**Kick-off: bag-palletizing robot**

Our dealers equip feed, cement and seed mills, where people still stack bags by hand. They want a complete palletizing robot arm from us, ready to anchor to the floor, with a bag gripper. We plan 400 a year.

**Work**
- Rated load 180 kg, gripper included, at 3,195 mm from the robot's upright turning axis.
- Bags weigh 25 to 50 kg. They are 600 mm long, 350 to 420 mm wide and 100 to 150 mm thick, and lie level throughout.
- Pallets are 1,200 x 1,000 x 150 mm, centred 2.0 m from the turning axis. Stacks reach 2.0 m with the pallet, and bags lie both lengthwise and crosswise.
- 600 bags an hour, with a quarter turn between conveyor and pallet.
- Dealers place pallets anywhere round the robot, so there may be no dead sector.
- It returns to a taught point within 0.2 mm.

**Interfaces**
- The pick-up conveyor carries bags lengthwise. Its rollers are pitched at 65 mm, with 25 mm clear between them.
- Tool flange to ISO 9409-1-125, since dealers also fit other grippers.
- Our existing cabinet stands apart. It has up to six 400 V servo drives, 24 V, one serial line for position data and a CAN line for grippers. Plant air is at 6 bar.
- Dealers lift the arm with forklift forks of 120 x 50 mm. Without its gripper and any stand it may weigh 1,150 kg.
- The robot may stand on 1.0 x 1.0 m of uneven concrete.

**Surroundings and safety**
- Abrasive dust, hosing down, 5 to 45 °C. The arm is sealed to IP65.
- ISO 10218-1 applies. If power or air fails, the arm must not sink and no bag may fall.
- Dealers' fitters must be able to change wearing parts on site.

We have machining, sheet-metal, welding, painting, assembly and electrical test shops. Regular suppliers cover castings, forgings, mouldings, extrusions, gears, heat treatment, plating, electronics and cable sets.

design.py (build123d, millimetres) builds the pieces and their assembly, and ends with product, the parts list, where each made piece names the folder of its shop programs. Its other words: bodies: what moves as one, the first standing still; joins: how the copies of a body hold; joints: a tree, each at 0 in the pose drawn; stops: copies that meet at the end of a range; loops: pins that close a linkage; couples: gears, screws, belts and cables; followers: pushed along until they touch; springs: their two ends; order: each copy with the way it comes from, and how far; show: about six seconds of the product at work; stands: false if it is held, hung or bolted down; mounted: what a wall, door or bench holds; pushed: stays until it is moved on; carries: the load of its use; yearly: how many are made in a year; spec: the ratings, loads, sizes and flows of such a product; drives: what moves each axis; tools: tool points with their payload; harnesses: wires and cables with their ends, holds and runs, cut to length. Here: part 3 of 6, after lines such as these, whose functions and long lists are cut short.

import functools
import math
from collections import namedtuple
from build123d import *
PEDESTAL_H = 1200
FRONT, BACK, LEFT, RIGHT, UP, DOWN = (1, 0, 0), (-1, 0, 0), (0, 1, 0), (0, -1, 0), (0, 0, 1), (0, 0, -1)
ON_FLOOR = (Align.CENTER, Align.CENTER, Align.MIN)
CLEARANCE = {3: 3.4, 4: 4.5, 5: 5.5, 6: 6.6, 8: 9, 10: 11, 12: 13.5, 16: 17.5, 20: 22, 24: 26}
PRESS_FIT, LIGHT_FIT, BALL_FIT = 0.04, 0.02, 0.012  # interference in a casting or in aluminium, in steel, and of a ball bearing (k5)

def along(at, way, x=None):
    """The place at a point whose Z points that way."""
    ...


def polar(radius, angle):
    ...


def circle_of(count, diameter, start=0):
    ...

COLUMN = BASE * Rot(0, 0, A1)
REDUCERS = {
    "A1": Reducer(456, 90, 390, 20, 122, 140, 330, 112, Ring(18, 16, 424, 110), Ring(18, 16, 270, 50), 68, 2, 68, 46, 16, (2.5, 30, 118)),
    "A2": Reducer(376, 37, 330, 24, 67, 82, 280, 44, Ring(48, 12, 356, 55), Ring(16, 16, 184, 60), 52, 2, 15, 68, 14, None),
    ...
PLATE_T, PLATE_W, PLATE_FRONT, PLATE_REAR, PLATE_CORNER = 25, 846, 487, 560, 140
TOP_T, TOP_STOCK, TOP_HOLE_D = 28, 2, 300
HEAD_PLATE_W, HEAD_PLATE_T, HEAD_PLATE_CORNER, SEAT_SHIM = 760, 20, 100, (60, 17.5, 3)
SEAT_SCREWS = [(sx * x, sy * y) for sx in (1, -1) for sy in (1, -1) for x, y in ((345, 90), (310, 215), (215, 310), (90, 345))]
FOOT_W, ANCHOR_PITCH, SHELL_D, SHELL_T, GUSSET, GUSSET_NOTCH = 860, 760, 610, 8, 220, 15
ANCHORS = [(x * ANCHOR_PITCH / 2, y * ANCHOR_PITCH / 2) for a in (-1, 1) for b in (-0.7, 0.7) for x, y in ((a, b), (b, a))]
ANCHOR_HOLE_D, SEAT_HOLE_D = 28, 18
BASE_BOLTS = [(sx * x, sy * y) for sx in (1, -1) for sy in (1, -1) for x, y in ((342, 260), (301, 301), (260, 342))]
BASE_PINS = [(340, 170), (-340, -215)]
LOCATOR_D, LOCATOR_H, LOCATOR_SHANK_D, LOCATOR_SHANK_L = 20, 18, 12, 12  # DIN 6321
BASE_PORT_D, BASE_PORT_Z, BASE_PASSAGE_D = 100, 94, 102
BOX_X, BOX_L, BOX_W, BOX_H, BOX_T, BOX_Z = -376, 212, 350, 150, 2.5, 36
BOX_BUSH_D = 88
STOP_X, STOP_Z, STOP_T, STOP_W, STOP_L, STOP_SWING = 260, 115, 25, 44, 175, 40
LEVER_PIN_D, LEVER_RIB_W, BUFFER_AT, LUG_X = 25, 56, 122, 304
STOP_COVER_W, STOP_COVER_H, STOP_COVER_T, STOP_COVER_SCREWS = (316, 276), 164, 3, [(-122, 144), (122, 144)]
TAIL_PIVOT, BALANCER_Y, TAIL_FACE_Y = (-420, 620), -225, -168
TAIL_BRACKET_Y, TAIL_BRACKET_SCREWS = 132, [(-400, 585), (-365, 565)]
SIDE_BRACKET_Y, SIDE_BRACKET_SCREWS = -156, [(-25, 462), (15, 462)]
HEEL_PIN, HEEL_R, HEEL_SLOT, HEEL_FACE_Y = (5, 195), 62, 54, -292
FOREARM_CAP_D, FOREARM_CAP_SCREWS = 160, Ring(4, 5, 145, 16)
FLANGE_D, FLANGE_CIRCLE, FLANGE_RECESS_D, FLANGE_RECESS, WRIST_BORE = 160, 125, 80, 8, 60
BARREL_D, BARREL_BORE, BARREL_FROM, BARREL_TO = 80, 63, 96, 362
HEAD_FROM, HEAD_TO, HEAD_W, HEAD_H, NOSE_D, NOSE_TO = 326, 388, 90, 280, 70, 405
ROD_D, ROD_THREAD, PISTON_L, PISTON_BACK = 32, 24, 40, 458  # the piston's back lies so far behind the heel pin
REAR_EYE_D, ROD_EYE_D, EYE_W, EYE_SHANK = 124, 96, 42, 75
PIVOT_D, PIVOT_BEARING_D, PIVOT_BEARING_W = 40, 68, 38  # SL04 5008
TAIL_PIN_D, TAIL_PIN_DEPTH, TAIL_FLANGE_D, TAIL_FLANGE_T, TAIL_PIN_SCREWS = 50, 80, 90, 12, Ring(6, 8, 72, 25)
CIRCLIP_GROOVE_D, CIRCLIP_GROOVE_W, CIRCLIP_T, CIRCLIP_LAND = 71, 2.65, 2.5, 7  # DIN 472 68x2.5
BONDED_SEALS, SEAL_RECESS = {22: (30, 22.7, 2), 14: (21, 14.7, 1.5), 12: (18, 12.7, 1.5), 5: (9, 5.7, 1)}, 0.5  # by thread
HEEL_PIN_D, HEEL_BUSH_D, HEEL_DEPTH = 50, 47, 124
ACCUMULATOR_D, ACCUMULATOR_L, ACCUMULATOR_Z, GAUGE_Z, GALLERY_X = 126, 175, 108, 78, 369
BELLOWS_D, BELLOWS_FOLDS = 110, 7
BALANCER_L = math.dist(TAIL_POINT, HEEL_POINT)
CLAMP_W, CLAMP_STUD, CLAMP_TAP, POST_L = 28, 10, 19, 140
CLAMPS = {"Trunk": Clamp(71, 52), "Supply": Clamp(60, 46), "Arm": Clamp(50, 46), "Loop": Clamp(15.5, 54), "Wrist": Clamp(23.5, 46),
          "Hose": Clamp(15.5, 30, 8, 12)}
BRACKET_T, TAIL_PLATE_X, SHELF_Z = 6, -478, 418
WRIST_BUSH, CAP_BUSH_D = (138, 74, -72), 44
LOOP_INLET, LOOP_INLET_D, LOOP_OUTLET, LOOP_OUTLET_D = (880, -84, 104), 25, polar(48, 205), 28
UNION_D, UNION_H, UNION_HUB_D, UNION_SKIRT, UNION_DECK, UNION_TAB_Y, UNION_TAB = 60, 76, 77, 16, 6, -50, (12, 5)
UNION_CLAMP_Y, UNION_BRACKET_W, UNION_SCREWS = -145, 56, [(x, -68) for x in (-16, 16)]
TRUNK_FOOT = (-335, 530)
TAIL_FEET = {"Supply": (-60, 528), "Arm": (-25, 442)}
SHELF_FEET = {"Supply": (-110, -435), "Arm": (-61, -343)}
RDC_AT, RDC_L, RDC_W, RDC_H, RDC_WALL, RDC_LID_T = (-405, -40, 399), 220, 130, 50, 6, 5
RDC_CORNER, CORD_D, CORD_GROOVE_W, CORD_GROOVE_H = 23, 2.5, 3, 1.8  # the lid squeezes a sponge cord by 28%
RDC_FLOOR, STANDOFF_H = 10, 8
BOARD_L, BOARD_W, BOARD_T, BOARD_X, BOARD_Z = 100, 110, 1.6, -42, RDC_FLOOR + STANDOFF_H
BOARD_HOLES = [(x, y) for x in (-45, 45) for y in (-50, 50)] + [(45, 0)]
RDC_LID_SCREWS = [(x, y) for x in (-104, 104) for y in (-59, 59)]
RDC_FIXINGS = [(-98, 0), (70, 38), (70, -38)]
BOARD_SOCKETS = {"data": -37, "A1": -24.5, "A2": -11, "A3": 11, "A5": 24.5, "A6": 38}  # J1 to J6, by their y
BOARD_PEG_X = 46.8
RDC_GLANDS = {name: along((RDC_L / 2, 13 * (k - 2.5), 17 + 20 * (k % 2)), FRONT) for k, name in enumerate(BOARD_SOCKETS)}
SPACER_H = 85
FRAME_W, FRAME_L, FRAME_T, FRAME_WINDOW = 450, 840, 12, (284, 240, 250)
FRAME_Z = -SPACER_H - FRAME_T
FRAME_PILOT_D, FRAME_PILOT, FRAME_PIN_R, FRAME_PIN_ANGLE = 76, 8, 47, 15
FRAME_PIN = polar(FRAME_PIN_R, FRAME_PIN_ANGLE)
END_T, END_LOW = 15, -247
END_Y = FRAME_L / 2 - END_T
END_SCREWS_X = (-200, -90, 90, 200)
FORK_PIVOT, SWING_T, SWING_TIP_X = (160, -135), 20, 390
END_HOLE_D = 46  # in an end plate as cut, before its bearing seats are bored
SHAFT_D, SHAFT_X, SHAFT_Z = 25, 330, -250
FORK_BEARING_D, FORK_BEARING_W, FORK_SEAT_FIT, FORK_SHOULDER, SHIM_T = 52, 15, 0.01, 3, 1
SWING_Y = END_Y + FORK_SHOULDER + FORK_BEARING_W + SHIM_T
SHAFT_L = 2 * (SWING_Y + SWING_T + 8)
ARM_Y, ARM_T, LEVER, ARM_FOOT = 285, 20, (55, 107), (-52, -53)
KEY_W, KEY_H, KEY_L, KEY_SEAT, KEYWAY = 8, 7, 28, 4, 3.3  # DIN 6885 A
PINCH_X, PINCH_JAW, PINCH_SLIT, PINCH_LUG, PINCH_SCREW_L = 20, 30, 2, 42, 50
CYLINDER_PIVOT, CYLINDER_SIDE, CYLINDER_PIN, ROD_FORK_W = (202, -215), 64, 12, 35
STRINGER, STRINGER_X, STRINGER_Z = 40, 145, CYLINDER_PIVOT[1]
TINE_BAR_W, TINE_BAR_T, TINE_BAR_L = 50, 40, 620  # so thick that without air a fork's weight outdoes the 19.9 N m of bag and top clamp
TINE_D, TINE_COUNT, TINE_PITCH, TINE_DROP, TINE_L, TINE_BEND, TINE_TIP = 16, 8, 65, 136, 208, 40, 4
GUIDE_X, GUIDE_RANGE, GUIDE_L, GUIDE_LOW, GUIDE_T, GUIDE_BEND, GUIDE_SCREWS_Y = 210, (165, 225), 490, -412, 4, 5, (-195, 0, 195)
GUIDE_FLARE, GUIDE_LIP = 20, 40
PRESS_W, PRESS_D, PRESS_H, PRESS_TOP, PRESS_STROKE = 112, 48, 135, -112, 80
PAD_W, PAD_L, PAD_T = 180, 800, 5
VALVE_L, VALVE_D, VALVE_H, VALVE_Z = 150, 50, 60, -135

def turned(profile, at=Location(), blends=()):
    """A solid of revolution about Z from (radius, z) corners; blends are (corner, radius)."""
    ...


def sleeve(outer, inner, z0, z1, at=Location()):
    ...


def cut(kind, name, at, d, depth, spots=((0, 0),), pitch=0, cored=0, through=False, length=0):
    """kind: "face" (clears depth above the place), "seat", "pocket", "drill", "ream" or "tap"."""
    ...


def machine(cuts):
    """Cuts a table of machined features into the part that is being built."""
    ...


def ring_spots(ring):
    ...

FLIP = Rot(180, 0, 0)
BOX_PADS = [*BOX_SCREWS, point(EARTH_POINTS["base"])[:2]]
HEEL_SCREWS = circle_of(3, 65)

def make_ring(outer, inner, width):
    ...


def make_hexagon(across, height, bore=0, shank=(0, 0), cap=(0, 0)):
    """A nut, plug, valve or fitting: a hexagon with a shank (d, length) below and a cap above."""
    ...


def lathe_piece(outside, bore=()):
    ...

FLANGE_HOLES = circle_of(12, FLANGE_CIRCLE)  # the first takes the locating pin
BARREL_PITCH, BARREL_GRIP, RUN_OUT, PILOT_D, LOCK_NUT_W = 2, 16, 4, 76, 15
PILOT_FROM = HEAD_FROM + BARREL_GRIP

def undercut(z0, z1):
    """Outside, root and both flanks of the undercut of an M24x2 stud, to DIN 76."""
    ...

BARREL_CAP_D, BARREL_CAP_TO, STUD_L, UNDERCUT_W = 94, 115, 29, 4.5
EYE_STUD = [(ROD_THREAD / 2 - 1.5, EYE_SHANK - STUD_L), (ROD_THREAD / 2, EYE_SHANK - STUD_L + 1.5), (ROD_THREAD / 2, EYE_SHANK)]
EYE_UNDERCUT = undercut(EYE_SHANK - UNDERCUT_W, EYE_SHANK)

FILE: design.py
HEAD_REAR, HEAD_NOSE = along((HEAD_FROM, 0, 0), BACK), along((NOSE_TO, 0, 0), FRONT)
GLAND_D, GLAND_L, GLAND_X, WIPER_D, WIPER_L = 45, 16, 377, 42, 7
ACCUMULATOR_SPOTS = [(ACCUMULATOR_Z, 0), (-ACCUMULATOR_Z, 0)]
GAUGE_PORT = along((GALLERY_X, -HEAD_W / 2, GAUGE_Z), RIGHT)
# Each oil port has a spot face that centres a bonded seal under the fitting's hexagon.
OIL_PORTS = {"Accumulator": (22, [HEAD_REAR * Pos(*at) for at in ACCUMULATOR_SPOTS]), "Fill valve": (14, [Pos(GALLERY_X, 0, HEAD_H / 2)]),
             "Bursting disc": (14, [Pos(GALLERY_X, 0, -HEAD_H / 2) * FLIP]), "Pressure gauge": (12, [GAUGE_PORT])}
HEAD_CUTS = [
    *[cut("face", "bonded seal", port * Pos(0, 0, -SEAL_RECESS), BONDED_SEALS[size][0] + 0.5, SEAL_RECESS)
      for size, ports in OIL_PORTS.values() for port in ports],
    cut("pocket", "core of the barrel's thread", HEAD_REAR, BARREL_D - BARREL_PITCH, BARREL_GRIP + RUN_OUT),
    cut("seat", "barrel's pilot", along((PILOT_FROM + RUN_OUT, 0, 0), BACK), PILOT_D, BARREL_TO - PILOT_FROM - RUN_OUT),
    cut("pocket", "oil chamber", along((BARREL_TO, 0, 0), BACK), BARREL_BORE, GLAND_X - BARREL_TO),
    cut("seat", "rod seal seat", along((GLAND_X, 0, 0), BACK), GLAND_D, GLAND_L),
    cut("seat", "wiper seat", HEAD_NOSE, WIPER_D, WIPER_L),
    cut("pocket", "rod passage", HEAD_NOSE * Pos(0, 0, -WIPER_L), ROD_D + 1, NOSE_TO - WIPER_L - GLAND_X - GLAND_L + 0.5),
    cut("tap", "accumulator ports", HEAD_REAR, 22, 22, ACCUMULATOR_SPOTS, pitch=1.5),
    cut("drill", "accumulator ways", HEAD_REAR, 8, GALLERY_X - HEAD_FROM, ACCUMULATOR_SPOTS),
    *[c for way, z in ((UP, HEAD_H / 2), (DOWN, -HEAD_H / 2)) for c in (
        cut("drill", "oil gallery", along((GALLERY_X, 0, z), way), 10, HEAD_H / 2 - 24, through=True),
        cut("tap", "valve port", along((GALLERY_X, 0, z), way), 14, 15, pitch=1.5))],
    cut("drill", "gauge way", GAUGE_PORT, 5, HEAD_W / 2),
    cut("tap", "gauge port", GAUGE_PORT, 12, 15, pitch=1.5),
]


def make_balancer_head():
    with BuildPart() as head:
        with Locations(((HEAD_FROM + HEAD_TO) / 2, 0, 0)):
            Box(HEAD_TO - HEAD_FROM, HEAD_W, HEAD_H)
        add(sleeve(NOSE_D, 0, HEAD_TO - NOSE_TO, 0, HEAD_NOSE))
        machine(HEAD_CUTS)
        add(sleeve(BARREL_D, 0, -BARREL_GRIP, 0, HEAD_REAR), mode=Mode.SUBTRACT)
    return head.part


def eye_outline(d, shank_w):
    """An eye about the origin, with its shank along +X."""
    with BuildSketch() as outline:
        Circle(d / 2)
        Rectangle(EYE_SHANK, shank_w, align=(Align.MIN, Align.CENTER))
        fillet(outline.vertices().filter_by(lambda v: 0 < v.X < EYE_SHANK - 1 and abs(v.Y) > 1), 14)
    return outline.sketch


# A bearing's middle lies on the rod's axis, and its outer ring against the eye's outboard shoulder. The rod eye is caught in the link
# arm's fork. The rear eye is overhung, so a circlip shuts its bearing in from the other side.
EYE_TOP = PIVOT_BEARING_W / 2
REAR_EYE_TOP = EYE_TOP + CIRCLIP_LAND
EYE_BORE = cut("pocket", "bore behind the shoulder", Pos(0, 0, -EYE_TOP), PIVOT_BEARING_D - 6, EYE_W - PIVOT_BEARING_W + 1)
CIRCLIP_GROOVE = (CIRCLIP_GROOVE_D, 0, EYE_TOP, EYE_TOP + CIRCLIP_GROOVE_W)
ROD_LOCK = Pos(EYE_SHANK - 15, 0, EYE_TOP)
REAR_NIPPLE, ROD_NIPPLE = along((0, -REAR_EYE_D / 2, 0), RIGHT), along((0, ROD_EYE_D / 2, 0), LEFT)


def eye_cuts(nipple, land=0):
    return [cut("seat", "bearing seat", Pos(0, 0, EYE_TOP + land), PIVOT_BEARING_D - LIGHT_FIT, PIVOT_BEARING_W + land), EYE_BORE,
            cut("tap", "stud thread", along((EYE_SHANK, 0, 0), FRONT), ROD_THREAD, STUD_L + 3, pitch=2),
            cut("tap", "set screw", ROD_LOCK * Pos(0, 0, land), 8, 9 + land, through=True), cut("tap", "grease nipple", nipple, 6, 7),
            cut("drill", "grease way", nipple, 3, nipple.position.length - PIVOT_BEARING_D / 2 + 1, through=True)]


REAR_EYE_CUTS, ROD_EYE_CUTS = eye_cuts(REAR_NIPPLE, CIRCLIP_LAND), eye_cuts(ROD_NIPPLE)


def make_rear_eye():
    with BuildPart() as eye:
        extrude(Pos(0, 0, REAR_EYE_TOP) * eye_outline(REAR_EYE_D, BARREL_D + 10), amount=EYE_W + CIRCLIP_LAND, dir=DOWN)
        machine(REAR_EYE_CUTS)
        add(sleeve(*CIRCLIP_GROOVE), mode=Mode.SUBTRACT)
    return eye.part


def make_circlip():
    with BuildPart() as clip:
        with BuildSketch():
            Circle(CIRCLIP_GROOVE_D / 2)
            Circle(CIRCLIP_GROOVE_D / 2 - 6, mode=Mode.SUBTRACT)
            Rectangle(CIRCLIP_GROOVE_D, 18, align=(Align.MIN, Align.CENTER), mode=Mode.SUBTRACT)
            with Locations(polar(30.5, 24), polar(30.5, -24)):
                Circle(3.5)
                Circle(1.5, mode=Mode.SUBTRACT)
        extrude(amount=CIRCLIP_T)
    return clip.part


def make_rod_eye():
    with BuildPart() as eye:
        extrude(Pos(0, 0, EYE_TOP) * eye_outline(ROD_EYE_D, EYE_W), amount=EYE_W, dir=DOWN)
        machine(ROD_EYE_CUTS)
    return eye.part


PISTON_FRONT, PISTON_STUD_L, PISTON_R = PISTON_BACK - PISTON_L, 24, BARREL_BORE / 2 - 0.25
PISTON_SEAL_D, PISTON_SEAL_W, GUIDE_RING_D, GUIDE_RING_W = 52, 8, 60, 5.6
PISTON_SEAL_Z, GUIDE_RINGS_Z = PISTON_BACK - (PISTON_L + PISTON_SEAL_W) / 2, (PISTON_FRONT + 5, PISTON_BACK - 5 - GUIDE_RING_W)
ROD_PROFILE = [*EYE_STUD, (ROD_D / 2 - 1, EYE_SHANK), (ROD_D / 2, EYE_SHANK + 3), (ROD_D / 2, PISTON_FRONT), (ROD_THREAD / 2, PISTON_FRONT),
               (ROD_THREAD / 2, PISTON_FRONT + PISTON_STUD_L - 1.5), (ROD_THREAD / 2 - 1.5, PISTON_FRONT + PISTON_STUD_L)]
PISTON_UNDERCUT = undercut(PISTON_FRONT, PISTON_FRONT + UNDERCUT_W)
PISTON_PROFILE = [(PISTON_R - 1, PISTON_FRONT), (PISTON_R, PISTON_FRONT + 1), (PISTON_R, PISTON_BACK - 1), (PISTON_R - 1, PISTON_BACK)]
PISTON_GROOVES = [(BARREL_BORE, PISTON_SEAL_D, PISTON_SEAL_Z, PISTON_SEAL_Z + PISTON_SEAL_W),
                  *[(BARREL_BORE, GUIDE_RING_D, z, z + GUIDE_RING_W) for z in GUIDE_RINGS_Z]]
PISTON_CUTS = [cut("tap", "rod thread", Pos(0, 0, PISTON_FRONT) * FLIP, ROD_THREAD, PISTON_STUD_L + 3, pitch=2),
               cut("drill", "pin spanner", Pos(0, 0, PISTON_BACK), 6, 6, circle_of(2, 42))]


def make_piston_rod():
    with BuildPart() as rod:
        add(lathe_piece(ROD_PROFILE))
        add([sleeve(*EYE_UNDERCUT), sleeve(*PISTON_UNDERCUT)], mode=Mode.SUBTRACT)
    return rod.part


def make_piston():
    with BuildPart() as piston:
        add(lathe_piece(PISTON_PROFILE))
        add([sleeve(*groove) for groove in PISTON_GROOVES], mode=Mode.SUBTRACT)
        machine(PISTON_CUTS)
    return piston.part


JOURNAL_R = (PIVOT_D + LIGHT_FIT) / 2
TAIL_COLLAR = TAIL_FACE_Y - BALANCER_Y - PIVOT_BEARING_W / 2
TAIL_PIN_END = TAIL_COLLAR + PIVOT_BEARING_W
# The strut's 41 kN tilt the pin with 2.3 kN m. Its fit bears 1.7 kN m without gaping, and the screwed flange 2.2 kN m more.
TAIL_PIN_PROFILE = [
    (TAIL_PIN_D / 2 - 1, -TAIL_PIN_DEPTH), (TAIL_PIN_D / 2 + 0.025, 3 - TAIL_PIN_DEPTH), (TAIL_PIN_D / 2 + 0.025, 0),
    (TAIL_FLANGE_D / 2, 0), (TAIL_FLANGE_D / 2, TAIL_FLANGE_T), (29, TAIL_FLANGE_T), (27, TAIL_FLANGE_T + 2), (25, TAIL_COLLAR - 10),
    (25, TAIL_COLLAR), (JOURNAL_R, TAIL_COLLAR), (JOURNAL_R, TAIL_PIN_END - 1.5), (PIVOT_D / 2 - 1, TAIL_PIN_END - 0.5),
]

TAIL_PIN_CUTS = [cut("tap", "retaining screw", Pos(0, 0, TAIL_PIN_END - 0.5), 12, 22),
                 cut("drill", "flange screws", Pos(0, 0, TAIL_FLANGE_T), CLEARANCE[TAIL_PIN_SCREWS.size], TAIL_FLANGE_T,
                     ring_spots(TAIL_PIN_SCREWS), through=True)]


def make_tail_pin():
    with BuildPart() as pin:
        add(lathe_piece(TAIL_PIN_PROFILE))
        machine(TAIL_PIN_CUTS)
    return pin.part


WASHER_T = 6
# The retaining washer's hub clamps the inner ring. Its rim stands 1 clear of the eye, and catches it if the bearing breaks up.
RETAINER_HUB = EYE_W - PIVOT_BEARING_W + 1
RETAINER_L = RETAINER_HUB + WASHER_T
RETAINER_PROFILE = ([(25, 0), (25, RETAINER_HUB), (39, RETAINER_HUB), (39, RETAINER_L)],
                    [(CLEARANCE[12] / 2, 0), (CLEARANCE[12] / 2, RETAINER_L)])


def make_retaining_washer():
    return lathe_piece(*RETAINER_PROFILE)


def headed_pin(radius, length, head):
    return [(radius - 1, -length), (radius, 2 - length), (radius, 0), (head, 0), (head, WASHER_T - 1), (head - 1, WASHER_T)]


HEEL_SHOULDER = HEEL_FACE_Y - BALANCER_Y + PIVOT_BEARING_W / 2
HEEL_BUSH_TOP = HEEL_SHOULDER - PIVOT_BEARING_W
HEEL_NOSE_R, HEEL_PIN_R, HEEL_BUSH_R = PIVOT_D / 2 - 0.02, (HEEL_PIN_D + PRESS_FIT) / 2, (HEEL_BUSH_D + PRESS_FIT) / 2
HEEL_PIN_PROFILE = [(HEEL_NOSE_R - 1, 2 - HEEL_DEPTH), (HEEL_NOSE_R, 4 - HEEL_DEPTH), (HEEL_NOSE_R, HEEL_BUSH_TOP),
                    (JOURNAL_R, HEEL_BUSH_TOP + 2), (JOURNAL_R, HEEL_SHOULDER), *headed_pin(HEEL_PIN_R, -HEEL_SHOULDER, 39)]
HEEL_PIN_CUTS = [cut("drill", "screws", Pos(0, 0, WASHER_T), CLEARANCE[6], WASHER_T, HEEL_SCREWS, through=True),
                 cut("tap", "thread for a puller", Pos(0, 0, WASHER_T), 12, 20)]
HEEL_BUSH_PROFILE = ([(HEEL_BUSH_R - 1, -HEEL_DEPTH), (HEEL_BUSH_R, 2 - HEEL_DEPTH), (HEEL_BUSH_R, HEEL_BUSH_TOP)],
                     [(PIVOT_D / 2, -HEEL_DEPTH), (PIVOT_D / 2, HEEL_BUSH_TOP - 0.5), (PIVOT_D / 2 + 0.5, HEEL_BUSH_TOP)])


def make_heel_bush():
    return lathe_piece(*HEEL_BUSH_PROFILE)


def make_heel_pin():
    with BuildPart() as pin:
        add(lathe_piece(HEEL_PIN_PROFILE))
        machine(HEEL_PIN_CUTS)
    return pin.part


def make_lock_nut():
    """KM 16, to DIN 981."""
    with BuildPart() as nut:
        with BuildSketch():
            Circle(52.5)
            Circle(BARREL_D / 2, mode=Mode.SUBTRACT)
            with PolarLocations(52.5, 4, 45):
                Rectangle(7, 8, mode=Mode.SUBTRACT)
        extrude(amount=LOCK_NUT_W)
    return nut.part


def make_accumulator():
    r = ACCUMULATOR_D / 2
    with BuildPart() as accumulator:
        add(make_hexagon(41, 30, shank=(22, 16)))
        add(turned([(0, 28), (r, 28), (r, ACCUMULATOR_L), (0, ACCUMULATOR_L)], blends=[(1, 48), (2, 48)]))
        add(sleeve(ACCUMULATOR_D + 2, 0, 99, 104))  # weld
        add(sleeve(26, 0, ACCUMULATOR_L - 2, ACCUMULATOR_L + 14))  # gas valve
        add(sleeve(10, 0, -16, 20), mode=Mode.SUBTRACT)
    return accumulator.part


def make_gauge():
    with BuildPart() as gauge:
        add(make_hexagon(17, 8, shank=(12, 12)))
        add(turned([(0, 8), (30, 8), (30, 26), (32, 26), (32, 34), (28, 34), (28, 32), (0, 32)]))
    return gauge.part


BELLOWS_L = round(BALANCER_L - HEAD_TO - EYE_SHANK, 2)


def make_bellows():
    """A band clip holds each cuff, on the head's nose and on the rod; the clips are drawn as part of it"""
    with BuildPart() as bellows:
        crest, root, end, cuff = BELLOWS_D / 2, NOSE_D / 2 + 3, ROD_D / 2 + 4, NOSE_TO - HEAD_TO
        pitch = (BELLOWS_L - cuff - 19) / BELLOWS_FOLDS
        folds = [p for k in range(BELLOWS_FOLDS)
                 for p in ((root, cuff + k * pitch), (crest, cuff - 3 + (k + 0.5) * pitch), (crest, cuff + 3 + (k + 0.5) * pitch))]
        outside = [(root, 0), *folds, (end, BELLOWS_L - 14), (end, BELLOWS_L)]
        inside = [(r - 3, z) for r, z in outside[:-2]] + [(ROD_D / 2 - 0.5, BELLOWS_L - 15), (ROD_D / 2 - 0.5, BELLOWS_L)]
        add(turned(outside + inside[::-1]))
        for r, z in ((root, 3), (end, BELLOWS_L - 11)):
            add(sleeve(2 * r + 2, 2 * r - 1, z, z + 9))
            with Locations((r + 3, 0, z + 4.5)):
                Box(7, 16, 9)
    return bellows.part


# ================================================================ sheet and plate
def plate(outline, thickness, cuts=()):
    with BuildPart() as part:
        extrude(outline, amount=thickness, dir=UP)
        machine(cuts)
    return part.part


# A flange bent up by 90 degrees from the edge start-end of a plate, which lies left of that edge.
# Its outline has x along the edge from its middle, and y up from where the bend ends.
Flange = namedtuple("Flange", "start end outline")


def flange_plane(flange, thickness, radius):
    start, end = Vector(*flange.start), Vector(*flange.end)
    way = (end - start).normalized()
    out = way.cross(Vector(UP))
    return Plane((start + end) / 2 + out * radius + Vector(0, 0, thickness + radius), x_dir=way, z_dir=out)


def bent(outline, flanges, thickness, radius, cuts=()):
    with BuildPart() as part:
        extrude(outline, amount=thickness, dir=UP)
        for flange in flanges:
            plane = flange_plane(flange, thickness, radius)
            with BuildSketch(Plane(plane.origin - plane.z_dir * radius, x_dir=plane.z_dir, z_dir=plane.x_dir)):
                Circle(radius + thickness)
                Circle(radius, mode=Mode.SUBTRACT)
                Rectangle(radius + thickness, radius + thickness, align=Align.MIN, mode=Mode.INTERSECT)
            extrude(amount=math.dist(flange.start, flange.end) / 2, both=True)
            extrude(plane * flange.outline, amount=thickness, dir=plane.z_dir)
        machine(cuts)
    return part.part


def outline_of(corners, radius=0, holes=(), windows=(), sharp=lambda v: False):
    """A polygon with rounded corners, round holes (x, y, d) and windows (x, y, width, height, radius)."""
    with BuildSketch() as outline:
        Polygon(*corners, align=None)
        if radius:
            fillet([v for v in outline.vertices() if not sharp(v)], radius)
        for x, y, d in holes:
            with Locations((x, y)):
                Circle(d / 2, mode=Mode.SUBTRACT)
        for x, y, *sizes in windows:
            with Locations((x, y)):
                RectangleRounded(*sizes, mode=Mode.SUBTRACT)
    return outline.sketch


def oblong(x0, y0, x1, y1):
    return [(x0, y0), (x1, y0), (x1, y1), (x0, y1)]


def wall(length, height, **features):
    return outline_of(oblong(-length / 2, 0, length / 2, height), **features)


def at_root(vertex):
    return abs(vertex.Y) < 0.01


# ---------------------------------------------------------------- pedestal
HEAD_PLATE_Z = PEDESTAL_H - TOP_T - SEAT_SHIM[2] - HEAD_PLATE_T
SHELL_H = HEAD_PLATE_Z - PLATE_T
TOP_PLATE_CUTS = [cut("tap", "base bolts", Pos(0, 0, TOP_T), 24, TOP_T, BASE_BOLTS, through=True),
                  cut("tap", "pedestal screws", Pos(0, 0, TOP_T), 16, TOP_T, SEAT_SCREWS, through=True),
                  cut("ream", "locating pins", Pos(0, 0, TOP_T), LOCATOR_SHANK_D, TOP_T, BASE_PINS, through=True)]
FOOT_PLATE_CUTS = [cut("tap", "levelling screws", Pos(0, 0, PLATE_T), 20, PLATE_T, circle_of(4, ANCHOR_PITCH), through=True)]


def top_plate_outline():
    w, c = PLATE_W / 2, PLATE_CORNER
    return outline_of([(PLATE_FRONT, c - w), (PLATE_FRONT, w - c), (PLATE_FRONT - c, w), (c - PLATE_REAR + 20, w), (-PLATE_REAR, w - c),
                       (-PLATE_REAR, c - w), (c - PLATE_REAR + 20, -w), (PLATE_FRONT - c, -w)], 10, holes=[(0, 0, TOP_HOLE_D)])


def foot_plate_outline():
    return outline_of(oblong(-FOOT_W / 2, -FOOT_W / 2, FOOT_W / 2, FOOT_W / 2), 50,
                      holes=[(0, 0, 480), *[(*p, ANCHOR_HOLE_D) for p in ANCHORS]])


def head_plate_outline():
    a, b = HEAD_PLATE_W / 2, HEAD_PLATE_W / 2 - HEAD_PLATE_CORNER
    half = [(a, -b), (a, b), (b, a), (-b, a)]
    return outline_of(half + [(-x, -y) for x, y in half], 20, holes=[(0, 0, SHELL_D - 60), *[(*p, SEAT_HOLE_D) for p in SEAT_SCREWS]])


def gusset_outline():
    """A waisted rib from the foot to each group of base bolts, notched for the ring welds"""
    top, waist, head, notch = SHELL_H, 110, 150, GUSSET_NOTCH
    return outline_of([(notch, 0), (GUSSET, 0), (GUSSET, 20), (waist, 360), (waist, top - 360), (head, top - 20), (head, top), (notch, top),
                       (0, top - notch), (0, notch)], 10, sharp=lambda v: v.X < 1 or not 1 < v.Y < top - 1)


def make_head_plate():
    return plate(head_plate_outline(), HEAD_PLATE_T)


def make_top_plate():
    return plate(top_plate_outline(), TOP_T, TOP_PLATE_CUTS)


def make_foot_plate():
    return plate(foot_plate_outline(), PLATE_T, FOOT_PLATE_CUTS)


def make_locating_pin(relieved=False):
    """Form B is round. Form C is relieved to a diamond, and bears along Y only."""
    head, shank = LOCATOR_D / 2 - 0.01, (LOCATOR_SHANK_D + LIGHT_FIT) / 2
    with BuildPart() as pin:
        add(turned([(0, 0), (head, 0), (head, LOCATOR_H - 6), (head - 1.6, LOCATOR_H), (0, LOCATOR_H)]))
        if relieved:
            with BuildSketch():
                Polygon((7.5, 0), (0, 13), (-7.5, 0), (0, -13), align=None)
            extrude(amount=LOCATOR_H, mode=Mode.INTERSECT)
        add(turned([(0, -LOCATOR_SHANK_L), (shank - 1, -LOCATOR_SHANK_L), (shank, 2 - LOCATOR_SHANK_L), (shank, 0), (0, 0)]))
    return pin.part


GUSSET_T = 12


def make_gusset():
    return plate(gusset_outline(), GUSSET_T)


def make_pedestal_shell():
    return make_ring(SHELL_D, SHELL_D - 2 * SHELL_T, SHELL_H)


# ---------------------------------------------------------------- connector box on the base
BOX_INSET = 2 * BOX_T  # from the outside to where a bend begins
PANEL_Z = BASE_PORT_Z - BOX_Z
RIM_W, RIM_T, GASKET_T, BOX_LID_T = 16, 6, 2, 3
RIM_Z, BOX_LID_Z = BOX_H - RIM_T, BOX_H + 0.8 * GASKET_T
BOX_LID_SCREWS = [(s * (BOX_L + RIM_W) / 2, y) for s in (1, -1) for y in (-165, -55, 55, 165)]
BOX_LID_SCREWS += [(0, s * (BOX_W + RIM_W) / 2) for s in (1, -1)]
PANEL = {"motors": (0, PANEL_Z), "data": (92, PANEL_Z), "tool": (-92, PANEL_Z), "air": (-135, PANEL_Z),
         "earth": (0, PANEL_Z + 50)}
# A brass earth bar lies on a bare strip of the rear wall. Both its screws stand out as studs, and one takes the cell's bonding lead
EARTH_BAR_L, EARTH_BAR_W, EARTH_STUDS_Y, EARTH_WAYS_Y = 200, 16, (88, -88), [15 * (k - 4.5) for k in range(10)]
SERRATED_WASHER, EARTH_NUT_H = (15, 8.4, 0.8), 6.8
MOTOR_SOCKET = (112, 36)  # cut-out for a size 24 B heavy-duty bulkhead housing
CLINCH = {4: (5.4, 7.9)}  # self-clinching nuts: shank, body
BOX_NUTS = [(4, along((BOX_T - BOX_L / 2, y, PANEL_Z + z), FRONT)) for y in (-65, 65) for z in (-16, 16)]
BOX_CUTS = [cut("drill", "clinch nut", at * Pos(0, 0, -BOX_T) * FLIP, CLINCH[size][0], BOX_T, through=True) for size, at in BOX_NUTS]


def connector_box_sheet():
    a, b, height = BOX_L / 2 - BOX_INSET, BOX_W / 2, RIM_Z - BOX_INSET
    z = PANEL_Z - BOX_INSET
    floor = outline_of(oblong(-a, -b, a, b), holes=[(x - BOX_X, y, CLEARANCE[8]) for x, y in BOX_PADS])
    front = wall(2 * b, height, holes=[(0, z, BOX_BUSH_D)])
    rear = wall(2 * b, height, holes=[(-PANEL[n][0], z, 20) for n in ("data", "tool", "air")]
                + [(y, PANEL["earth"][1] - BOX_INSET, 8.4) for y in EARTH_STUDS_Y],
                windows=[(0, z, *MOTOR_SOCKET, 2)])
    return floor, [Flange((a, -b), (a, b), front), Flange((-a, b), (-a, -b), rear)], BOX_T, BOX_T


def box_side_outline():
    return outline_of(oblong(BOX_T - BOX_L / 2, BOX_T, BOX_L / 2 - BOX_T, RIM_Z), BOX_T, sharp=lambda v: v.Y > RIM_Z - 1)


def box_top_outline(screw_d=0, opening=True):
    """Rim, gasket or lid."""
    a, b = BOX_L / 2 + RIM_W, BOX_W / 2 + RIM_W
    return outline_of(oblong(-a, -b, a, b), 12, holes=[(*p, screw_d) for p in BOX_LID_SCREWS if screw_d],
                      windows=[(0, 0, BOX_L - 2 * BOX_INSET, BOX_W - 2 * BOX_INSET, 4)] * opening)


def make_connector_box():
    return bent(*connector_box_sheet(), BOX_CUTS)


def make_connector_box_side():
    return plate(box_side_outline(), BOX_T)


RIM_CUTS = [cut("tap", "lid screws", Pos(0, 0, RIM_T), 5, RIM_T, BOX_LID_SCREWS, through=True)]


def make_connector_box_rim():
    return plate(box_top_outline(), RIM_T, RIM_CUTS)


def make_connector_box_gasket():
    return plate(box_top_outline(CLEARANCE[5]), GASKET_T)


def make_connector_box_lid():
    return plate(box_top_outline(CLEARANCE[5], opening=False), BOX_LID_T)


def make_clinch_nut(size):
    shank, body = CLINCH[size]
    return lathe_piece([(shank / 2, -0.9), (shank / 2, 0), (body / 2, 0), (body / 2, 2)], [(size / 2, -0.9), (size / 2, 2)])


def make_motor_connector():
    with BuildPart() as connector:
        with BuildSketch():
            RectangleRounded(45, 140, 4)
            with GridLocations(32, 130, 2, 2):
                Circle(CLEARANCE[4] / 2, mode=Mode.SUBTRACT)
        extrude(amount=5)
        with BuildSketch(Plane.XY.offset(-8)):
            RectangleRounded(MOTOR_SOCKET[1] - 1, MOTOR_SOCKET[0] - 1, 4)
        extrude(amount=36)
        with BuildSketch(Plane.XY.offset(28)):
            RectangleRounded(MOTOR_SOCKET[1] - 7, MOTOR_SOCKET[0] - 7, 2)
        extrude(amount=-14, mode=Mode.SUBTRACT)
    return connector.part


def make_earth_bar():
    """Each way takes one wire along Z, under a screw from +X."""
    with BuildPart() as bar:
        Box(EARTH_BAR_W, EARTH_BAR_L, EARTH_BAR_W, align=ON_FLOOR)
        with Locations(*[(0, y) for y in EARTH_STUDS_Y]):
            Hole(4.2)
        with BuildSketch(Plane.YZ.offset(EARTH_BAR_W / 2)):
            with Locations(*[(y, EARTH_BAR_W - 6) for y in EARTH_WAYS_Y]):
                Circle(4)
                Rectangle(1.2, 8, mode=Mode.SUBTRACT)
        extrude(amount=3)
    return bar.part


def make_bush(outer, bore, length):
    """A slit rubber bush that is squeezed into a wall once the plugs have passed; the slit is left off"""
    with BuildPart() as bush:
        a, b = bore / 2, outer / 2 + 0.7
        add(turned([(a + 2, -length), (b - 1, -length), (b, 1 - length), (b, 0), (b + 5, 0), (b + 5, 6), (a + 2, 9), (a, 7),
                    (a, 2 - length)]))
    return bush.part


# ---------------------------------------------------------------- conduit clamps and their brackets
def make_clamp(clamp):
    """A hinged ring clamp on a stud; the conduit runs along X."""
    r = clamp.bore / 2
    with BuildPart() as part:
        with BuildSketch(Plane.YZ):
            with Locations((0, clamp.height)):
                Circle(r + 9)
                RectangleRounded(2 * r + 44, 22, 4)
        extrude(amount=CLAMP_W / 2, both=True)
        add(turned([(0, -clamp.length), (clamp.stud / 2, -clamp.length), (clamp.stud / 2, 0), (13, 0), (13, clamp.height - r),
                    (0, clamp.height - r)]))
        w = CLAMP_W / 2
        add(turned([(0, -w), (r + 2, -w), (r, 2 - w), (r, w - 2), (r + 2, w), (0, w)], along((0, 0, clamp.height), FRONT)),
            mode=Mode.SUBTRACT)
    return part.part


POST_PROFILE = [(4.8, -16), (6, -14.8), (6, 0), (14, 0), (14, POST_L - 1), (13, POST_L)]
POST_RELIEF_D, POST_RELIEF_W = 9.4, 4.5  # thread undercut to DIN 76
POST_CUTS = [cut("tap", "clamp stud", Pos(0, 0, POST_L), CLAMP_STUD, CLAMP_TAP),
             cut("drill", "tommy bar", along((14, 0, POST_L - 40), FRONT), 8, 28, through=True)]


def make_clamp_post():
    with BuildPart() as post:
        add(lathe_piece(POST_PROFILE))
        add(sleeve(13, POST_RELIEF_D, -POST_RELIEF_W, 0), mode=Mode.SUBTRACT)
        machine(POST_CUTS)
    return post.part


BRACKET_R = 8
BRACKET_BEND = BRACKET_R + BRACKET_T
# The tail bracket's plate has x to the left and y up. One flange runs forward along the tail, and the other is the converter's shelf.
TAIL_BRACKET = along((TAIL_PLATE_X, 0, 0), FRONT, LEFT)
TAIL_BRACKET_CUTS = [
    cut("drill", "conduit clamps", Pos(0, 0, BRACKET_T), CLEARANCE[CLAMP_STUD], BRACKET_T, TAIL_FEET.values(), through=True),
    *[cut("tap", "converter box", along((RDC_AT[1] + x, RDC_AT[2], RDC_AT[0] + y - TAIL_PLATE_X), RIGHT), 5, BRACKET_T, through=True)
      for x, y in RDC_FIXINGS],
    cut("drill", "trunk clamp", along((TAIL_BRACKET_Y + BRACKET_T, TRUNK_FOOT[1], TRUNK_FOOT[0] - TAIL_PLATE_X), FRONT),
        CLEARANCE[CLAMP_STUD], BRACKET_T, through=True),
]


def tail_bracket_sheet():
    edge, low, high, foot = TAIL_BRACKET_Y - BRACKET_R, 470, 550, RDC_AT[2] + BRACKET_BEND
    right, left = RDC_AT[1] - RDC_L / 2, RDC_AT[1] + RDC_L / 2
    face = outline_of([(right, foot), (left, foot), (left, low), (edge, low), (edge, high), (right, high)], 12,
                      sharp=lambda v: v.X > edge - 1 or v.Y < foot + 1)
    side = [(z - (low + high) / 2, x - TAIL_PLATE_X - BRACKET_BEND) for x, z in (*TAIL_BRACKET_SCREWS, TRUNK_FOOT)]
    arm = outline_of([(-40, 0), (40, 0), (40, 14), (98, 45), (98, 85), (40, 152), (0, 152), (-40, 40)], 10, holes=[(*p, CLEARANCE[10])
        for p in side[:2]], sharp=at_root)
    return face, [Flange((edge, low), (edge, high), arm),
                  Flange((right, foot), (left, foot), wall(RDC_L, 112, radius=10, sharp=at_root))], BRACKET_T, BRACKET_R


def make_tail_bracket():
    return bent(*tail_bracket_sheet(), TAIL_BRACKET_CUTS)


SIDE_BRACKET_CUTS = [cut("drill", "conduit clamps", Pos(0, 0, BRACKET_T), CLEARANCE[CLAMP_STUD], BRACKET_T, SHELF_FEET.values(),
                         through=True)]


def side_bracket_sheet():
    edge, middle = SIDE_BRACKET_Y - BRACKET_BEND, (SIDE_BRACKET_SCREWS[0][0] + SIDE_BRACKET_SCREWS[1][0]) / 2
    shelf = outline_of([(middle + 40, edge), (middle - 40, edge), (middle - 40, -270), (-135, -440), (-100, -462), (middle + 40, -240)], 12,
                       sharp=lambda v: v.Y > edge - 1)
    foot = wall(80, 48, radius=10, holes=[(middle - x, z - SHELF_Z - BRACKET_BEND, CLEARANCE[10]) for x, z in SIDE_BRACKET_SCREWS],
                sharp=at_root)
    return shelf, [Flange((middle + 40, edge), (middle - 40, edge), foot)], BRACKET_T, BRACKET_R


def make_side_bracket():
    return bent(*side_bracket_sheet(), SIDE_BRACKET_CUTS)


def union_bracket_outline():
    return outline_of(oblong(-UNION_BRACKET_W / 2, UNION_CLAMP_Y - 18, UNION_BRACKET_W / 2, UNION_TAB_Y + 10), 8,
                      holes=[(0, UNION_CLAMP_Y, CLEARANCE[CLAMP_STUD]), *[(*p, CLEARANCE[8]) for p in UNION_SCREWS]],
                      windows=[(0, UNION_TAB_Y, UNION_TAB[0] + 0.3, UNION_TAB[1] + 1, 1)])


def make_union_bracket():
    return plate(union_bracket_outline(), BRACKET_T)


# The A1 stop dog sits under four of the case screws, at the rear. The drive's peak torque bends its finger with 185 MPa, and it
# shears at 530 kN
DOG_T, DOG_SINK, DOG_REACH, DOG_FINGER_W = 30, 10, 290, 60
DOG_SCREWS = [p for p in ring_spots(REDUCERS["A1"].case_screws) if p[0] < -180]
DOG_CUTS = [cut("drill", "case screws", Pos(0, 0, DOG_T), CLEARANCE[16], DOG_T, DOG_SCREWS, through=True),
            cut("pocket", "their heads", Pos(0, 0, DOG_T), 36, DOG_SINK, DOG_SCREWS)]


def stop_dog_outline():
    half = [(-197, 26), (-184, 76), (-151, 128), (-194, 142), (-240, 80), (-254, DOG_FINGER_W / 2), (-DOG_REACH, DOG_FINGER_W / 2)]
    return outline_of(half + [(x, -y) for x, y in half[::-1]], 4)


def make_stop_dog():
    return plate(stop_dog_outline(), DOG_T, DOG_CUTS)


LEVER_PIN_PROFILE = headed_pin((LEVER_PIN_D + PRESS_FIT) / 2, 60, 19)


def stop_lever_outline():
    half = [(32, -32), (32, 26), (STOP_W / 2, 64), (STOP_W / 2, STOP_L)]
    return outline_of(half + [(-x, y) for x, y in half[::-1]], 16, holes=[(0, 0, LEVER_PIN_D + 0.6)])


def make_stop_lever():
    return plate(stop_lever_outline(), STOP_T)


def stop_cover_outline():
    low, high = (width / 2 for width in STOP_COVER_W)
    return outline_of([(-low, 0), (low, 0), (high, STOP_COVER_H), (-high, STOP_COVER_H)], 10,
                      holes=[(*p, CLEARANCE[6]) for p in STOP_COVER_SCREWS])


def make_stop_cover():
    return plate(stop_cover_outline(), STOP_COVER_T)


def make_lever_pin():
    return lathe_piece(LEVER_PIN_PROFILE)


# ---------------------------------------------------------------- resolver converter
RDC = COLUMN * along(RDC_AT, DOWN, LEFT)
RDC_BOX_CUTS = [
    cut("tap", "lid screws", Pos(0, 0, RDC_H), 5, 14, RDC_LID_SCREWS),
    cut("tap", "board standoffs", Pos(BOARD_X, 0, RDC_FLOOR), 3, 6, BOARD_HOLES),
    cut("drill", "fixing screws", FLIP, CLEARANCE[5], RDC_FLOOR, RDC_FIXINGS, through=True),
    *[cut("tap", "cable glands", at, 12, RDC_WALL + 1, pitch=1.5, through=True) for at in RDC_GLANDS.values()],
]


def converter_box_outline():
    return outline_of(oblong(-RDC_L / 2, -RDC_W / 2, RDC_L / 2, RDC_W / 2), RDC_WALL)


def converter_box_pocket(grow=0):
    with BuildSketch() as pocket:
        RectangleRounded(RDC_L + 2 * (grow - RDC_WALL), RDC_W + 2 * (grow - RDC_WALL), RDC_CORNER + grow)
    return pocket.sketch


def make_converter_box():
    with BuildPart() as box:
        extrude(converter_box_outline(), amount=RDC_H)
        extrude(Pos(0, 0, RDC_FLOOR) * converter_box_pocket(), amount=RDC_H, mode=Mode.SUBTRACT)
        with BuildSketch(Plane.XY.offset(RDC_H)):
            add(converter_box_pocket((RDC_WALL + CORD_GROOVE_W) / 2))
            add(converter_box_pocket((RDC_WALL - CORD_GROOVE_W) / 2), mode=Mode.SUBTRACT)
        extrude(amount=-CORD_GROOVE_H, mode=Mode.SUBTRACT)
        machine(RDC_BOX_CUTS)
    return box.part


def make_converter_seal():
    path = converter_box_pocket(RDC_WALL / 2).wire()
    with BuildPart() as cord:
        with BuildSketch(Plane(path @ 0, z_dir=path % 0)):
            Circle(CORD_D / 2)
        sweep(path=path)
    return cord.part


def converter_lid_outline():
    return outline_of(oblong(-RDC_L / 2, -RDC_W / 2, RDC_L / 2, RDC_W / 2), RDC_WALL, holes=[(*p, CLEARANCE[5]) for p in RDC_LID_SCREWS])


def make_converter_lid():
    return plate(converter_lid_outline(), RDC_LID_T)


def make_converter_board():
    pegs = [(BOARD_PEG_X, y + s * (1.25 if name == "data" else 3.75), 1.7) for name, y in BOARD_SOCKETS.items() for s in (1, -1)]
    return plate(outline_of(oblong(-BOARD_L / 2, -BOARD_W / 2, BOARD_L / 2, BOARD_W / 2), holes=[(*p, 3.2)
        for p in BOARD_HOLES] + pegs), BOARD_T)


def make_standoff():
    with BuildPart() as standoff:
        add(make_hexagon(5.5, STANDOFF_H, shank=(3, 5)))
        with Locations((0, 0, STANDOFF_H)):
            Hole(1.5, 6)
    return standoff.part


CAP_T = 5


def forearm_cap_outline():
    with BuildSketch() as outline:
        Circle(FOREARM_CAP_D / 2)
        Circle(CAP_BUSH_D / 2, mode=Mode.SUBTRACT)
        with Locations(LOOP_OUTLET):
            Circle(LOOP_OUTLET_D / 2, mode=Mode.SUBTRACT)
        with Locations(*ring_spots(FOREARM_CAP_SCREWS)):
            Circle(CLEARANCE[5] / 2, mode=Mode.SUBTRACT)
    return outline.sketch


def make_forearm_cap():
    return plate(forearm_cap_outline(), CAP_T)


# ================================================================ gripper
SPACER_SCREWS, FRAME_SCREWS, SPACER_SINK = FLANGE_HOLES[1::2], FLANGE_HOLES[::2], 13
SPACER_LOW = -SPACER_H - FRAME_PILOT
SPACER_PROFILE = (
    [(FRAME_PILOT_D / 2 - 1, SPACER_LOW), (FRAME_PILOT_D / 2 - 0.03, SPACER_LOW + 1), (FRAME_PILOT_D / 2 - 0.03, -SPACER_H),
     (FLANGE_D / 2 - 2, -SPACER_H), (FLANGE_D / 2 - 1, 1 - SPACER_H), (FLANGE_D / 2 - 1, -1), (FLANGE_D / 2 - 2, 0),
     (FLANGE_RECESS_D / 2 - 0.03, 0), (FLANGE_RECESS_D / 2 - 0.03, 5), (FLANGE_RECESS_D / 2 - 1, 6)],
    [(WRIST_BORE / 2 + 3, SPACER_LOW), (WRIST_BORE / 2, SPACER_LOW + 3), (WRIST_BORE / 2, 5), (WRIST_BORE / 2 + 1, 6)],
)
SPACER_FOOT = Pos(0, 0, -SPACER_H) * FLIP
SPACER_CUTS = [cut("drill", "flange screws", SPACER_FOOT, CLEARANCE[10], SPACER_H, SPACER_SCREWS, through=True),
               cut("pocket", "their heads", SPACER_FOOT, 22, SPACER_SINK, SPACER_SCREWS),
               cut("tap", "frame screws", SPACER_FOOT, 12, 29, FRAME_SCREWS),
               cut("ream", "frame's pin", Pos(*FRAME_PIN) * SPACER_FOOT, 8, 13),
               cut("ream", "locating pin", Location(), 10, 14, FLANGE_HOLES[:1])]


def make_gripper_adapter():
    with BuildPart() as adapter:
        add(lathe_piece(*SPACER_PROFILE))
        machine(SPACER_CUTS)
    return adapter.part


CLEVIS_SCREWS_Y, CLEVIS_H, CLEVIS_T = (-26, 26), CYLINDER_PIVOT[0] - STRINGER_X - STRINGER / 2, 14
GRIPPER_CLAMP_Y, TIES_X, TIES_Y = -112, (198, -198, 105), (-100, 100)
TIE_HOLES = [(x + side, y) for x in TIES_X for y in TIES_Y for side in (-13, 13)]


def gripper_frame_outline():
    holes = [(0, 0, FRAME_PILOT_D - 6), *[(*p, 9) for p in TIE_HOLES]]
    return outline_of(oblong(-FRAME_W / 2, -FRAME_L / 2, FRAME_W / 2, FRAME_L / 2), 12, holes=holes,
                      windows=[(0, s * FRAME_WINDOW[2], *FRAME_WINDOW[:2], 24) for s in (1, -1)])


FRAME_CUTS = [cut("seat", "adapter's pilot", Pos(0, 0, FRAME_T), FRAME_PILOT_D, FRAME_T + 0.5),
              cut("ream", "adapter's pin", Pos(*FRAME_PIN, FRAME_T), 8, FRAME_T, through=True),
              cut("drill", "adapter", Pos(0, 0, FRAME_T), CLEARANCE[12], FRAME_T, FRAME_SCREWS, through=True),
              cut("tap", "cable clamp", Pos(0, GRIPPER_CLAMP_Y, FRAME_T), CLAMPS["Hose"].stud, FRAME_T, through=True),
              cut("drill", "end plates", Pos(0, 0, FRAME_T), CLEARANCE[8], FRAME_T,
                  [(x, s * (END_Y + END_T / 2)) for x in END_SCREWS_X for s in (1, -1)], through=True)]


def make_gripper_frame():
    return plate(gripper_frame_outline(), FRAME_T, FRAME_CUTS)


PRESS_SCREWS = [(x, PRESS_TOP - z) for x in (-42, 42) for z in (75, 120)]
VALVE_SCREWS = [(x, VALVE_Z) for x in (-68, 68)]
FORK_PIVOTS, STRINGER_SCREWS = ([(s * x, z) for s in (1, -1)] for x, z in (FORK_PIVOT, (STRINGER_X, STRINGER_Z)))
END_PLATE_CUTS = [
    cut("seat", "bearings", Pos(0, 0, END_T), FORK_BEARING_D - FORK_SEAT_FIT, END_T - FORK_SHOULDER, FORK_PIVOTS),
    cut("tap", "valve block", Pos(0, 0, END_T), 6, END_T, VALVE_SCREWS, through=True),
    cut("drill", "clamp cylinder", Pos(0, 0, END_T), CLEARANCE[8], END_T, PRESS_SCREWS, through=True),
    cut("drill", "stringers", Pos(0, 0, END_T), CLEARANCE[12], END_T, STRINGER_SCREWS, through=True),
    *[cut("tap", "frame screws", along((x, FRAME_Z, END_T / 2), LEFT), 8, 20) for x in END_SCREWS_X],
]


def end_plate_outline():
    half = [(STRINGER_X + 30, END_LOW), (FRAME_W / 2, FORK_PIVOT[1] - 20), (FRAME_W / 2, FRAME_Z)]
    return outline_of(half + [(-x, z) for x, z in half[::-1]], 12, holes=[(*p, END_HOLE_D) for p in FORK_PIVOTS])


def make_end_plate():
    return plate(end_plate_outline(), END_T, END_PLATE_CUTS)


# The pivot pin's z runs outward from the bearing; its screw clamps inner ring, shim and swing plate against its head.
PIVOT_PIN_L, PIVOT_PIN_R = FORK_BEARING_W + SHIM_T + SWING_T - 1, SHAFT_D / 2 - 0.005  # g6
PIVOT_PIN_PROFILE = [(16, -FORK_SHOULDER - 2), (16, 0), (PIVOT_PIN_R, 0), (PIVOT_PIN_R, PIVOT_PIN_L - 1), (SHAFT_D / 2 - 1, PIVOT_PIN_L)]
PIVOT_PIN_CUTS = [cut("tap", "end screw", Pos(0, 0, PIVOT_PIN_L), 10, 23)]


def make_pivot_pin():
    with BuildPart() as pin:
        add(lathe_piece(PIVOT_PIN_PROFILE))
        machine(PIVOT_PIN_CUTS)
    return pin.part


BAR_SCREWS_X = (-14, 14)
KEYS_Y = [s * y for s in (1, -1) for y in (ARM_Y, SWING_Y + SWING_T / 2)]


def pinch_cuts(x, y, thickness):
    jaw = along((x + PINCH_X, y - PINCH_JAW, thickness / 2), RIGHT)
    return [cut("seat", "shaft", Pos(x, y, thickness), SHAFT_D, thickness + 0.5),
            cut("drill", "pinch screw", jaw, CLEARANCE[10], PINCH_JAW),
            cut("tap", "pinch screw", jaw * Pos(0, 0, -PINCH_JAW), 10, PINCH_SCREW_L - PINCH_JAW + 1)]


def pinch_plate(outline, thickness, cuts, shaft):
    with BuildPart() as part:
        add(plate(outline, thickness, cuts))
        with BuildSketch():
            with Locations(shaft):
                Rectangle(KEY_W, SHAFT_D / 2 + KEYWAY, align=(Align.CENTER, Align.MIN))
                Rectangle(2 * PINCH_LUG, PINCH_SLIT, align=(Align.MIN, Align.CENTER))
        extrude(amount=thickness, mode=Mode.SUBTRACT)
    return part.part


SWING_PLATE_CUTS = [cut("seat", "pivot pin", Pos(*FORK_PIVOT, SWING_T), SHAFT_D, SWING_T + 0.5), *pinch_cuts(SHAFT_X, SHAFT_Z, SWING_T)]

def swing_plate_outline():
    (x, z), low = FORK_PIVOT, SHAFT_Z - PINCH_JAW
    return outline_of([(x - 28, z + 28), (x - 28, z - 18), (SHAFT_X - 30, low), (SHAFT_X + PINCH_LUG, low), (SWING_TIP_X, SHAFT_Z + 12),
                       (SWING_TIP_X - 26, SHAFT_Z + 44), (x + 18, z + 28)], 16)


def make_swing_plate():
    return pinch_plate(swing_plate_outline(), SWING_T, SWING_PLATE_CUTS, (SHAFT_X, SHAFT_Z))


def make_key():
    with BuildPart() as key:
        with BuildSketch():
            SlotOverall(KEY_L, KEY_W, rotation=90)
        extrude(amount=KEY_H)
    return key.part


def make_fork_shaft():
    with BuildPart() as shaft:
        Cylinder(SHAFT_D / 2, SHAFT_L, rotation=(90, 0, 0))
        with BuildSketch(Plane.XY.offset(SHAFT_D / 2 - KEY_SEAT)):
            with Locations(*[(0, y) for y in KEYS_Y]):
                SlotOverall(KEY_L, KEY_W, rotation=90)
        extrude(amount=KEY_H, mode=Mode.SUBTRACT)
    return shaft.part


FORK_ARM_CUTS = [
    *pinch_cuts(0, 0, ARM_T),
    cut("ream", "cylinder pin", Pos(*LEVER, ARM_T), CYLINDER_PIN, ARM_T, through=True),
    *[cut("tap", "tine bar", along((ARM_FOOT[0] + x, ARM_FOOT[1], ARM_T / 2), RIGHT), 8, 17) for x in BAR_SCREWS_X],
]


def fork_arm_outline():
    (x, z), toe, sole = LEVER, ARM_FOOT[0] - TINE_BAR_W / 2, ARM_FOOT[1]
    return outline_of([(toe, sole), (-18, sole), (4, -PINCH_JAW), (PINCH_LUG, -PINCH_JAW), (PINCH_LUG, 30), (x + 20, z - 6), (x + 8, z + 16),
                       (x - 16, z + 12), (x - 14, z - 28), (-30, 14), (-38, sole + 34), (toe, sole + 26)], 11,
                      sharp=lambda v: v.Y < sole + 1)


def make_fork_arm():
    return pinch_plate(fork_arm_outline(), ARM_T, FORK_ARM_CUTS, (0, 0))


TINES_Y = [(k - (TINE_COUNT - 1) / 2) * TINE_PITCH for k in range(TINE_COUNT)]
TINE_BAR_CUTS = [cut("drill", "tines", Location(), TINE_D + 0.25, TINE_BAR_T, [(0, y) for y in TINES_Y], through=True),
                 cut("drill", "arm screws", Location(), CLEARANCE[8], TINE_BAR_T, [(x, y) for x in BAR_SCREWS_X for y in (-ARM_Y, ARM_Y)],
                     through=True)]


def make_tine_bar():
    with BuildPart() as bar:
        Box(TINE_BAR_W, TINE_BAR_L, TINE_BAR_T, align=(Align.CENTER, Align.CENTER, Align.MAX))
        machine(TINE_BAR_CUTS)
    return bar.part


def make_tine():
    with BuildPart() as tine:
        with BuildLine(Plane.XZ):
            FilletPolyline((0, 0), (0, -TINE_DROP), (-TINE_L, -TINE_DROP), radius=TINE_BEND)
        with BuildSketch():
            Circle(TINE_D / 2)
        sweep()
        chamfer(tine.faces().filter_by(GeomType.PLANE).edges(), TINE_TIP)  # the upper one takes the plug weld
    return tine.part


STRINGER_CUTS = [*[cut("tap", "end screws", along((0, s * END_Y, 0), (0, s, 0)), 12, 26) for s in (1, -1)],
                 *[cut("tap", "guide screws", along((0, y, -STRINGER / 2), DOWN), 8, 18) for y in GUIDE_SCREWS_Y],
                 *[cut("drill", "clevis feet", along((STRINGER / 2, s * ARM_Y + y, 0), FRONT), CLEARANCE[8], STRINGER, through=True)
                   for s in (1, -1) for y in CLEVIS_SCREWS_Y]]


def make_stringer():
    with BuildPart() as stringer:
        Box(STRINGER, 2 * END_Y, STRINGER)
        machine(STRINGER_CUTS)
    return stringer.part


GUIDE_CHEEK = round(STRINGER_Z - STRINGER / 2 - GUIDE_LOW - GUIDE_T - GUIDE_BEND - GUIDE_LIP)


def side_guide_sheet():
    """Drawn upside down, with x outward from the face that guides the bag."""
    near, far = (STRINGER_X - x for x in GUIDE_RANGE)
    slots = [((near + far) / 2, y, near - far + CLEARANCE[8], CLEARANCE[8], 4) for y in GUIDE_SCREWS_Y]
    top = outline_of(oblong(far - 14, -GUIDE_L / 2, -GUIDE_BEND, GUIDE_L / 2), 8, windows=slots, sharp=lambda v: v.X > near)
    return top, [Flange((-GUIDE_BEND, -GUIDE_L / 2), (-GUIDE_BEND, GUIDE_L / 2), wall(GUIDE_L, GUIDE_CHEEK))], GUIDE_T, GUIDE_BEND


def guide_lip_outline():
    return wall(GUIDE_L, GUIDE_LIP, radius=30, sharp=at_root)


def make_side_guide():
    knee = GUIDE_T + GUIDE_BEND + GUIDE_CHEEK
    flare = Axis((GUIDE_T + GUIDE_BEND, 0, knee), LEFT)
    with BuildPart() as guide:
        add(bent(*side_guide_sheet()))
        revolve(guide.faces().sort_by(Axis.Z)[-1], flare, GUIDE_FLARE)
        lip = (Plane((0, 0, knee), x_dir=LEFT, z_dir=FRONT) * guide_lip_outline()).rotate(flare, GUIDE_FLARE)
        extrude(lip, amount=GUIDE_T, dir=Vector(FRONT).rotate(Axis.Y, GUIDE_FLARE))
    return guide.part


PAD_SCREWS = [(x, s * (END_Y - PRESS_D / 2)) for x in (-20, 20) for s in (1, -1)]


def clamp_plate_outline():
    return outline_of(oblong(-PAD_W / 2, -PAD_L / 2, PAD_W / 2, PAD_L / 2), 25, holes=[(*p, CLEARANCE[8]) for p in PAD_SCREWS])


def make_clamp_plate():
    return plate(clamp_plate_outline(), PAD_T)


# Bought pneumatics. A fork cylinder's X runs from its rear pivot along the rod.
CYLINDER_L = math.dist(CYLINDER_PIVOT, (SHAFT_X + LEVER[0], SHAFT_Z + LEVER[1]))
CYLINDER_BODY, CYLINDER_PORTS, CYLINDER_STROKE, CYLINDER_PISTON = (21, 116), (32, 106), 50, 14
CYLINDER_FLOOR = CYLINDER_BODY[0] + 16  # the pistons stop a fork here when it is shut, and on the front caps when it is open


def fork_angle(stroke):
    """The angle at the fork's pivot between the two pins of a cylinder."""
    rear, front = (math.dist(FORK_PIVOT, pin) for pin in (CYLINDER_PIVOT, (SHAFT_X + LEVER[0], SHAFT_Z + LEVER[1])))
    return math.degrees(math.acos((rear ** 2 + front ** 2 - (CYLINDER_L + stroke) ** 2) / (2 * rear * front)))


FORK_OPEN = round(fork_angle(CYLINDER_STROKE) - fork_angle(0), 1)


def make_clevis_foot():
    """Its pin lies along Y through the origin, and its sole faces -X."""
    with BuildPart() as foot:
        with BuildSketch(Plane.XZ):
            Polygon((0, -13), (0, 13), (-CLEVIS_H, 18), (-CLEVIS_H, -18), align=None)
            Circle(13)
        extrude(amount=16, both=True)
        Box(44, 16.2, 80, mode=Mode.SUBTRACT)
        Cylinder(CYLINDER_PIN / 2 - 0.03, 32, rotation=(90, 0, 0))
        with BuildSketch(Plane.YZ.offset(-CLEVIS_H)):
            RectangleRounded(70, 36, 5)
            with Locations(*[(y, 0) for y in CLEVIS_SCREWS_Y]):
                Circle(4, mode=Mode.SUBTRACT)
        extrude(amount=CLEVIS_T)
    return foot.part


SWITCH_L, SWITCH_W, SWITCH_H = 40, 5, 6
FORK_SWITCH = Pos(CYLINDER_BODY[0] + 48, 13, CYLINDER_SIDE / 2 - 3.5)
CLAMP_SWITCH = along((0, 3.5 - PRESS_D / 2, -70), RIGHT, UP)


def make_cylinder_switch():
    """It is clamped in a slot of the cylinder, and reports both ends of the stroke."""
    with BuildPart() as switch:
        Box(SWITCH_L, SWITCH_W, SWITCH_H, align=ON_FLOOR)
        chamfer(switch.edges().group_by(Axis.Z)[-1], 0.5)
    return switch.part
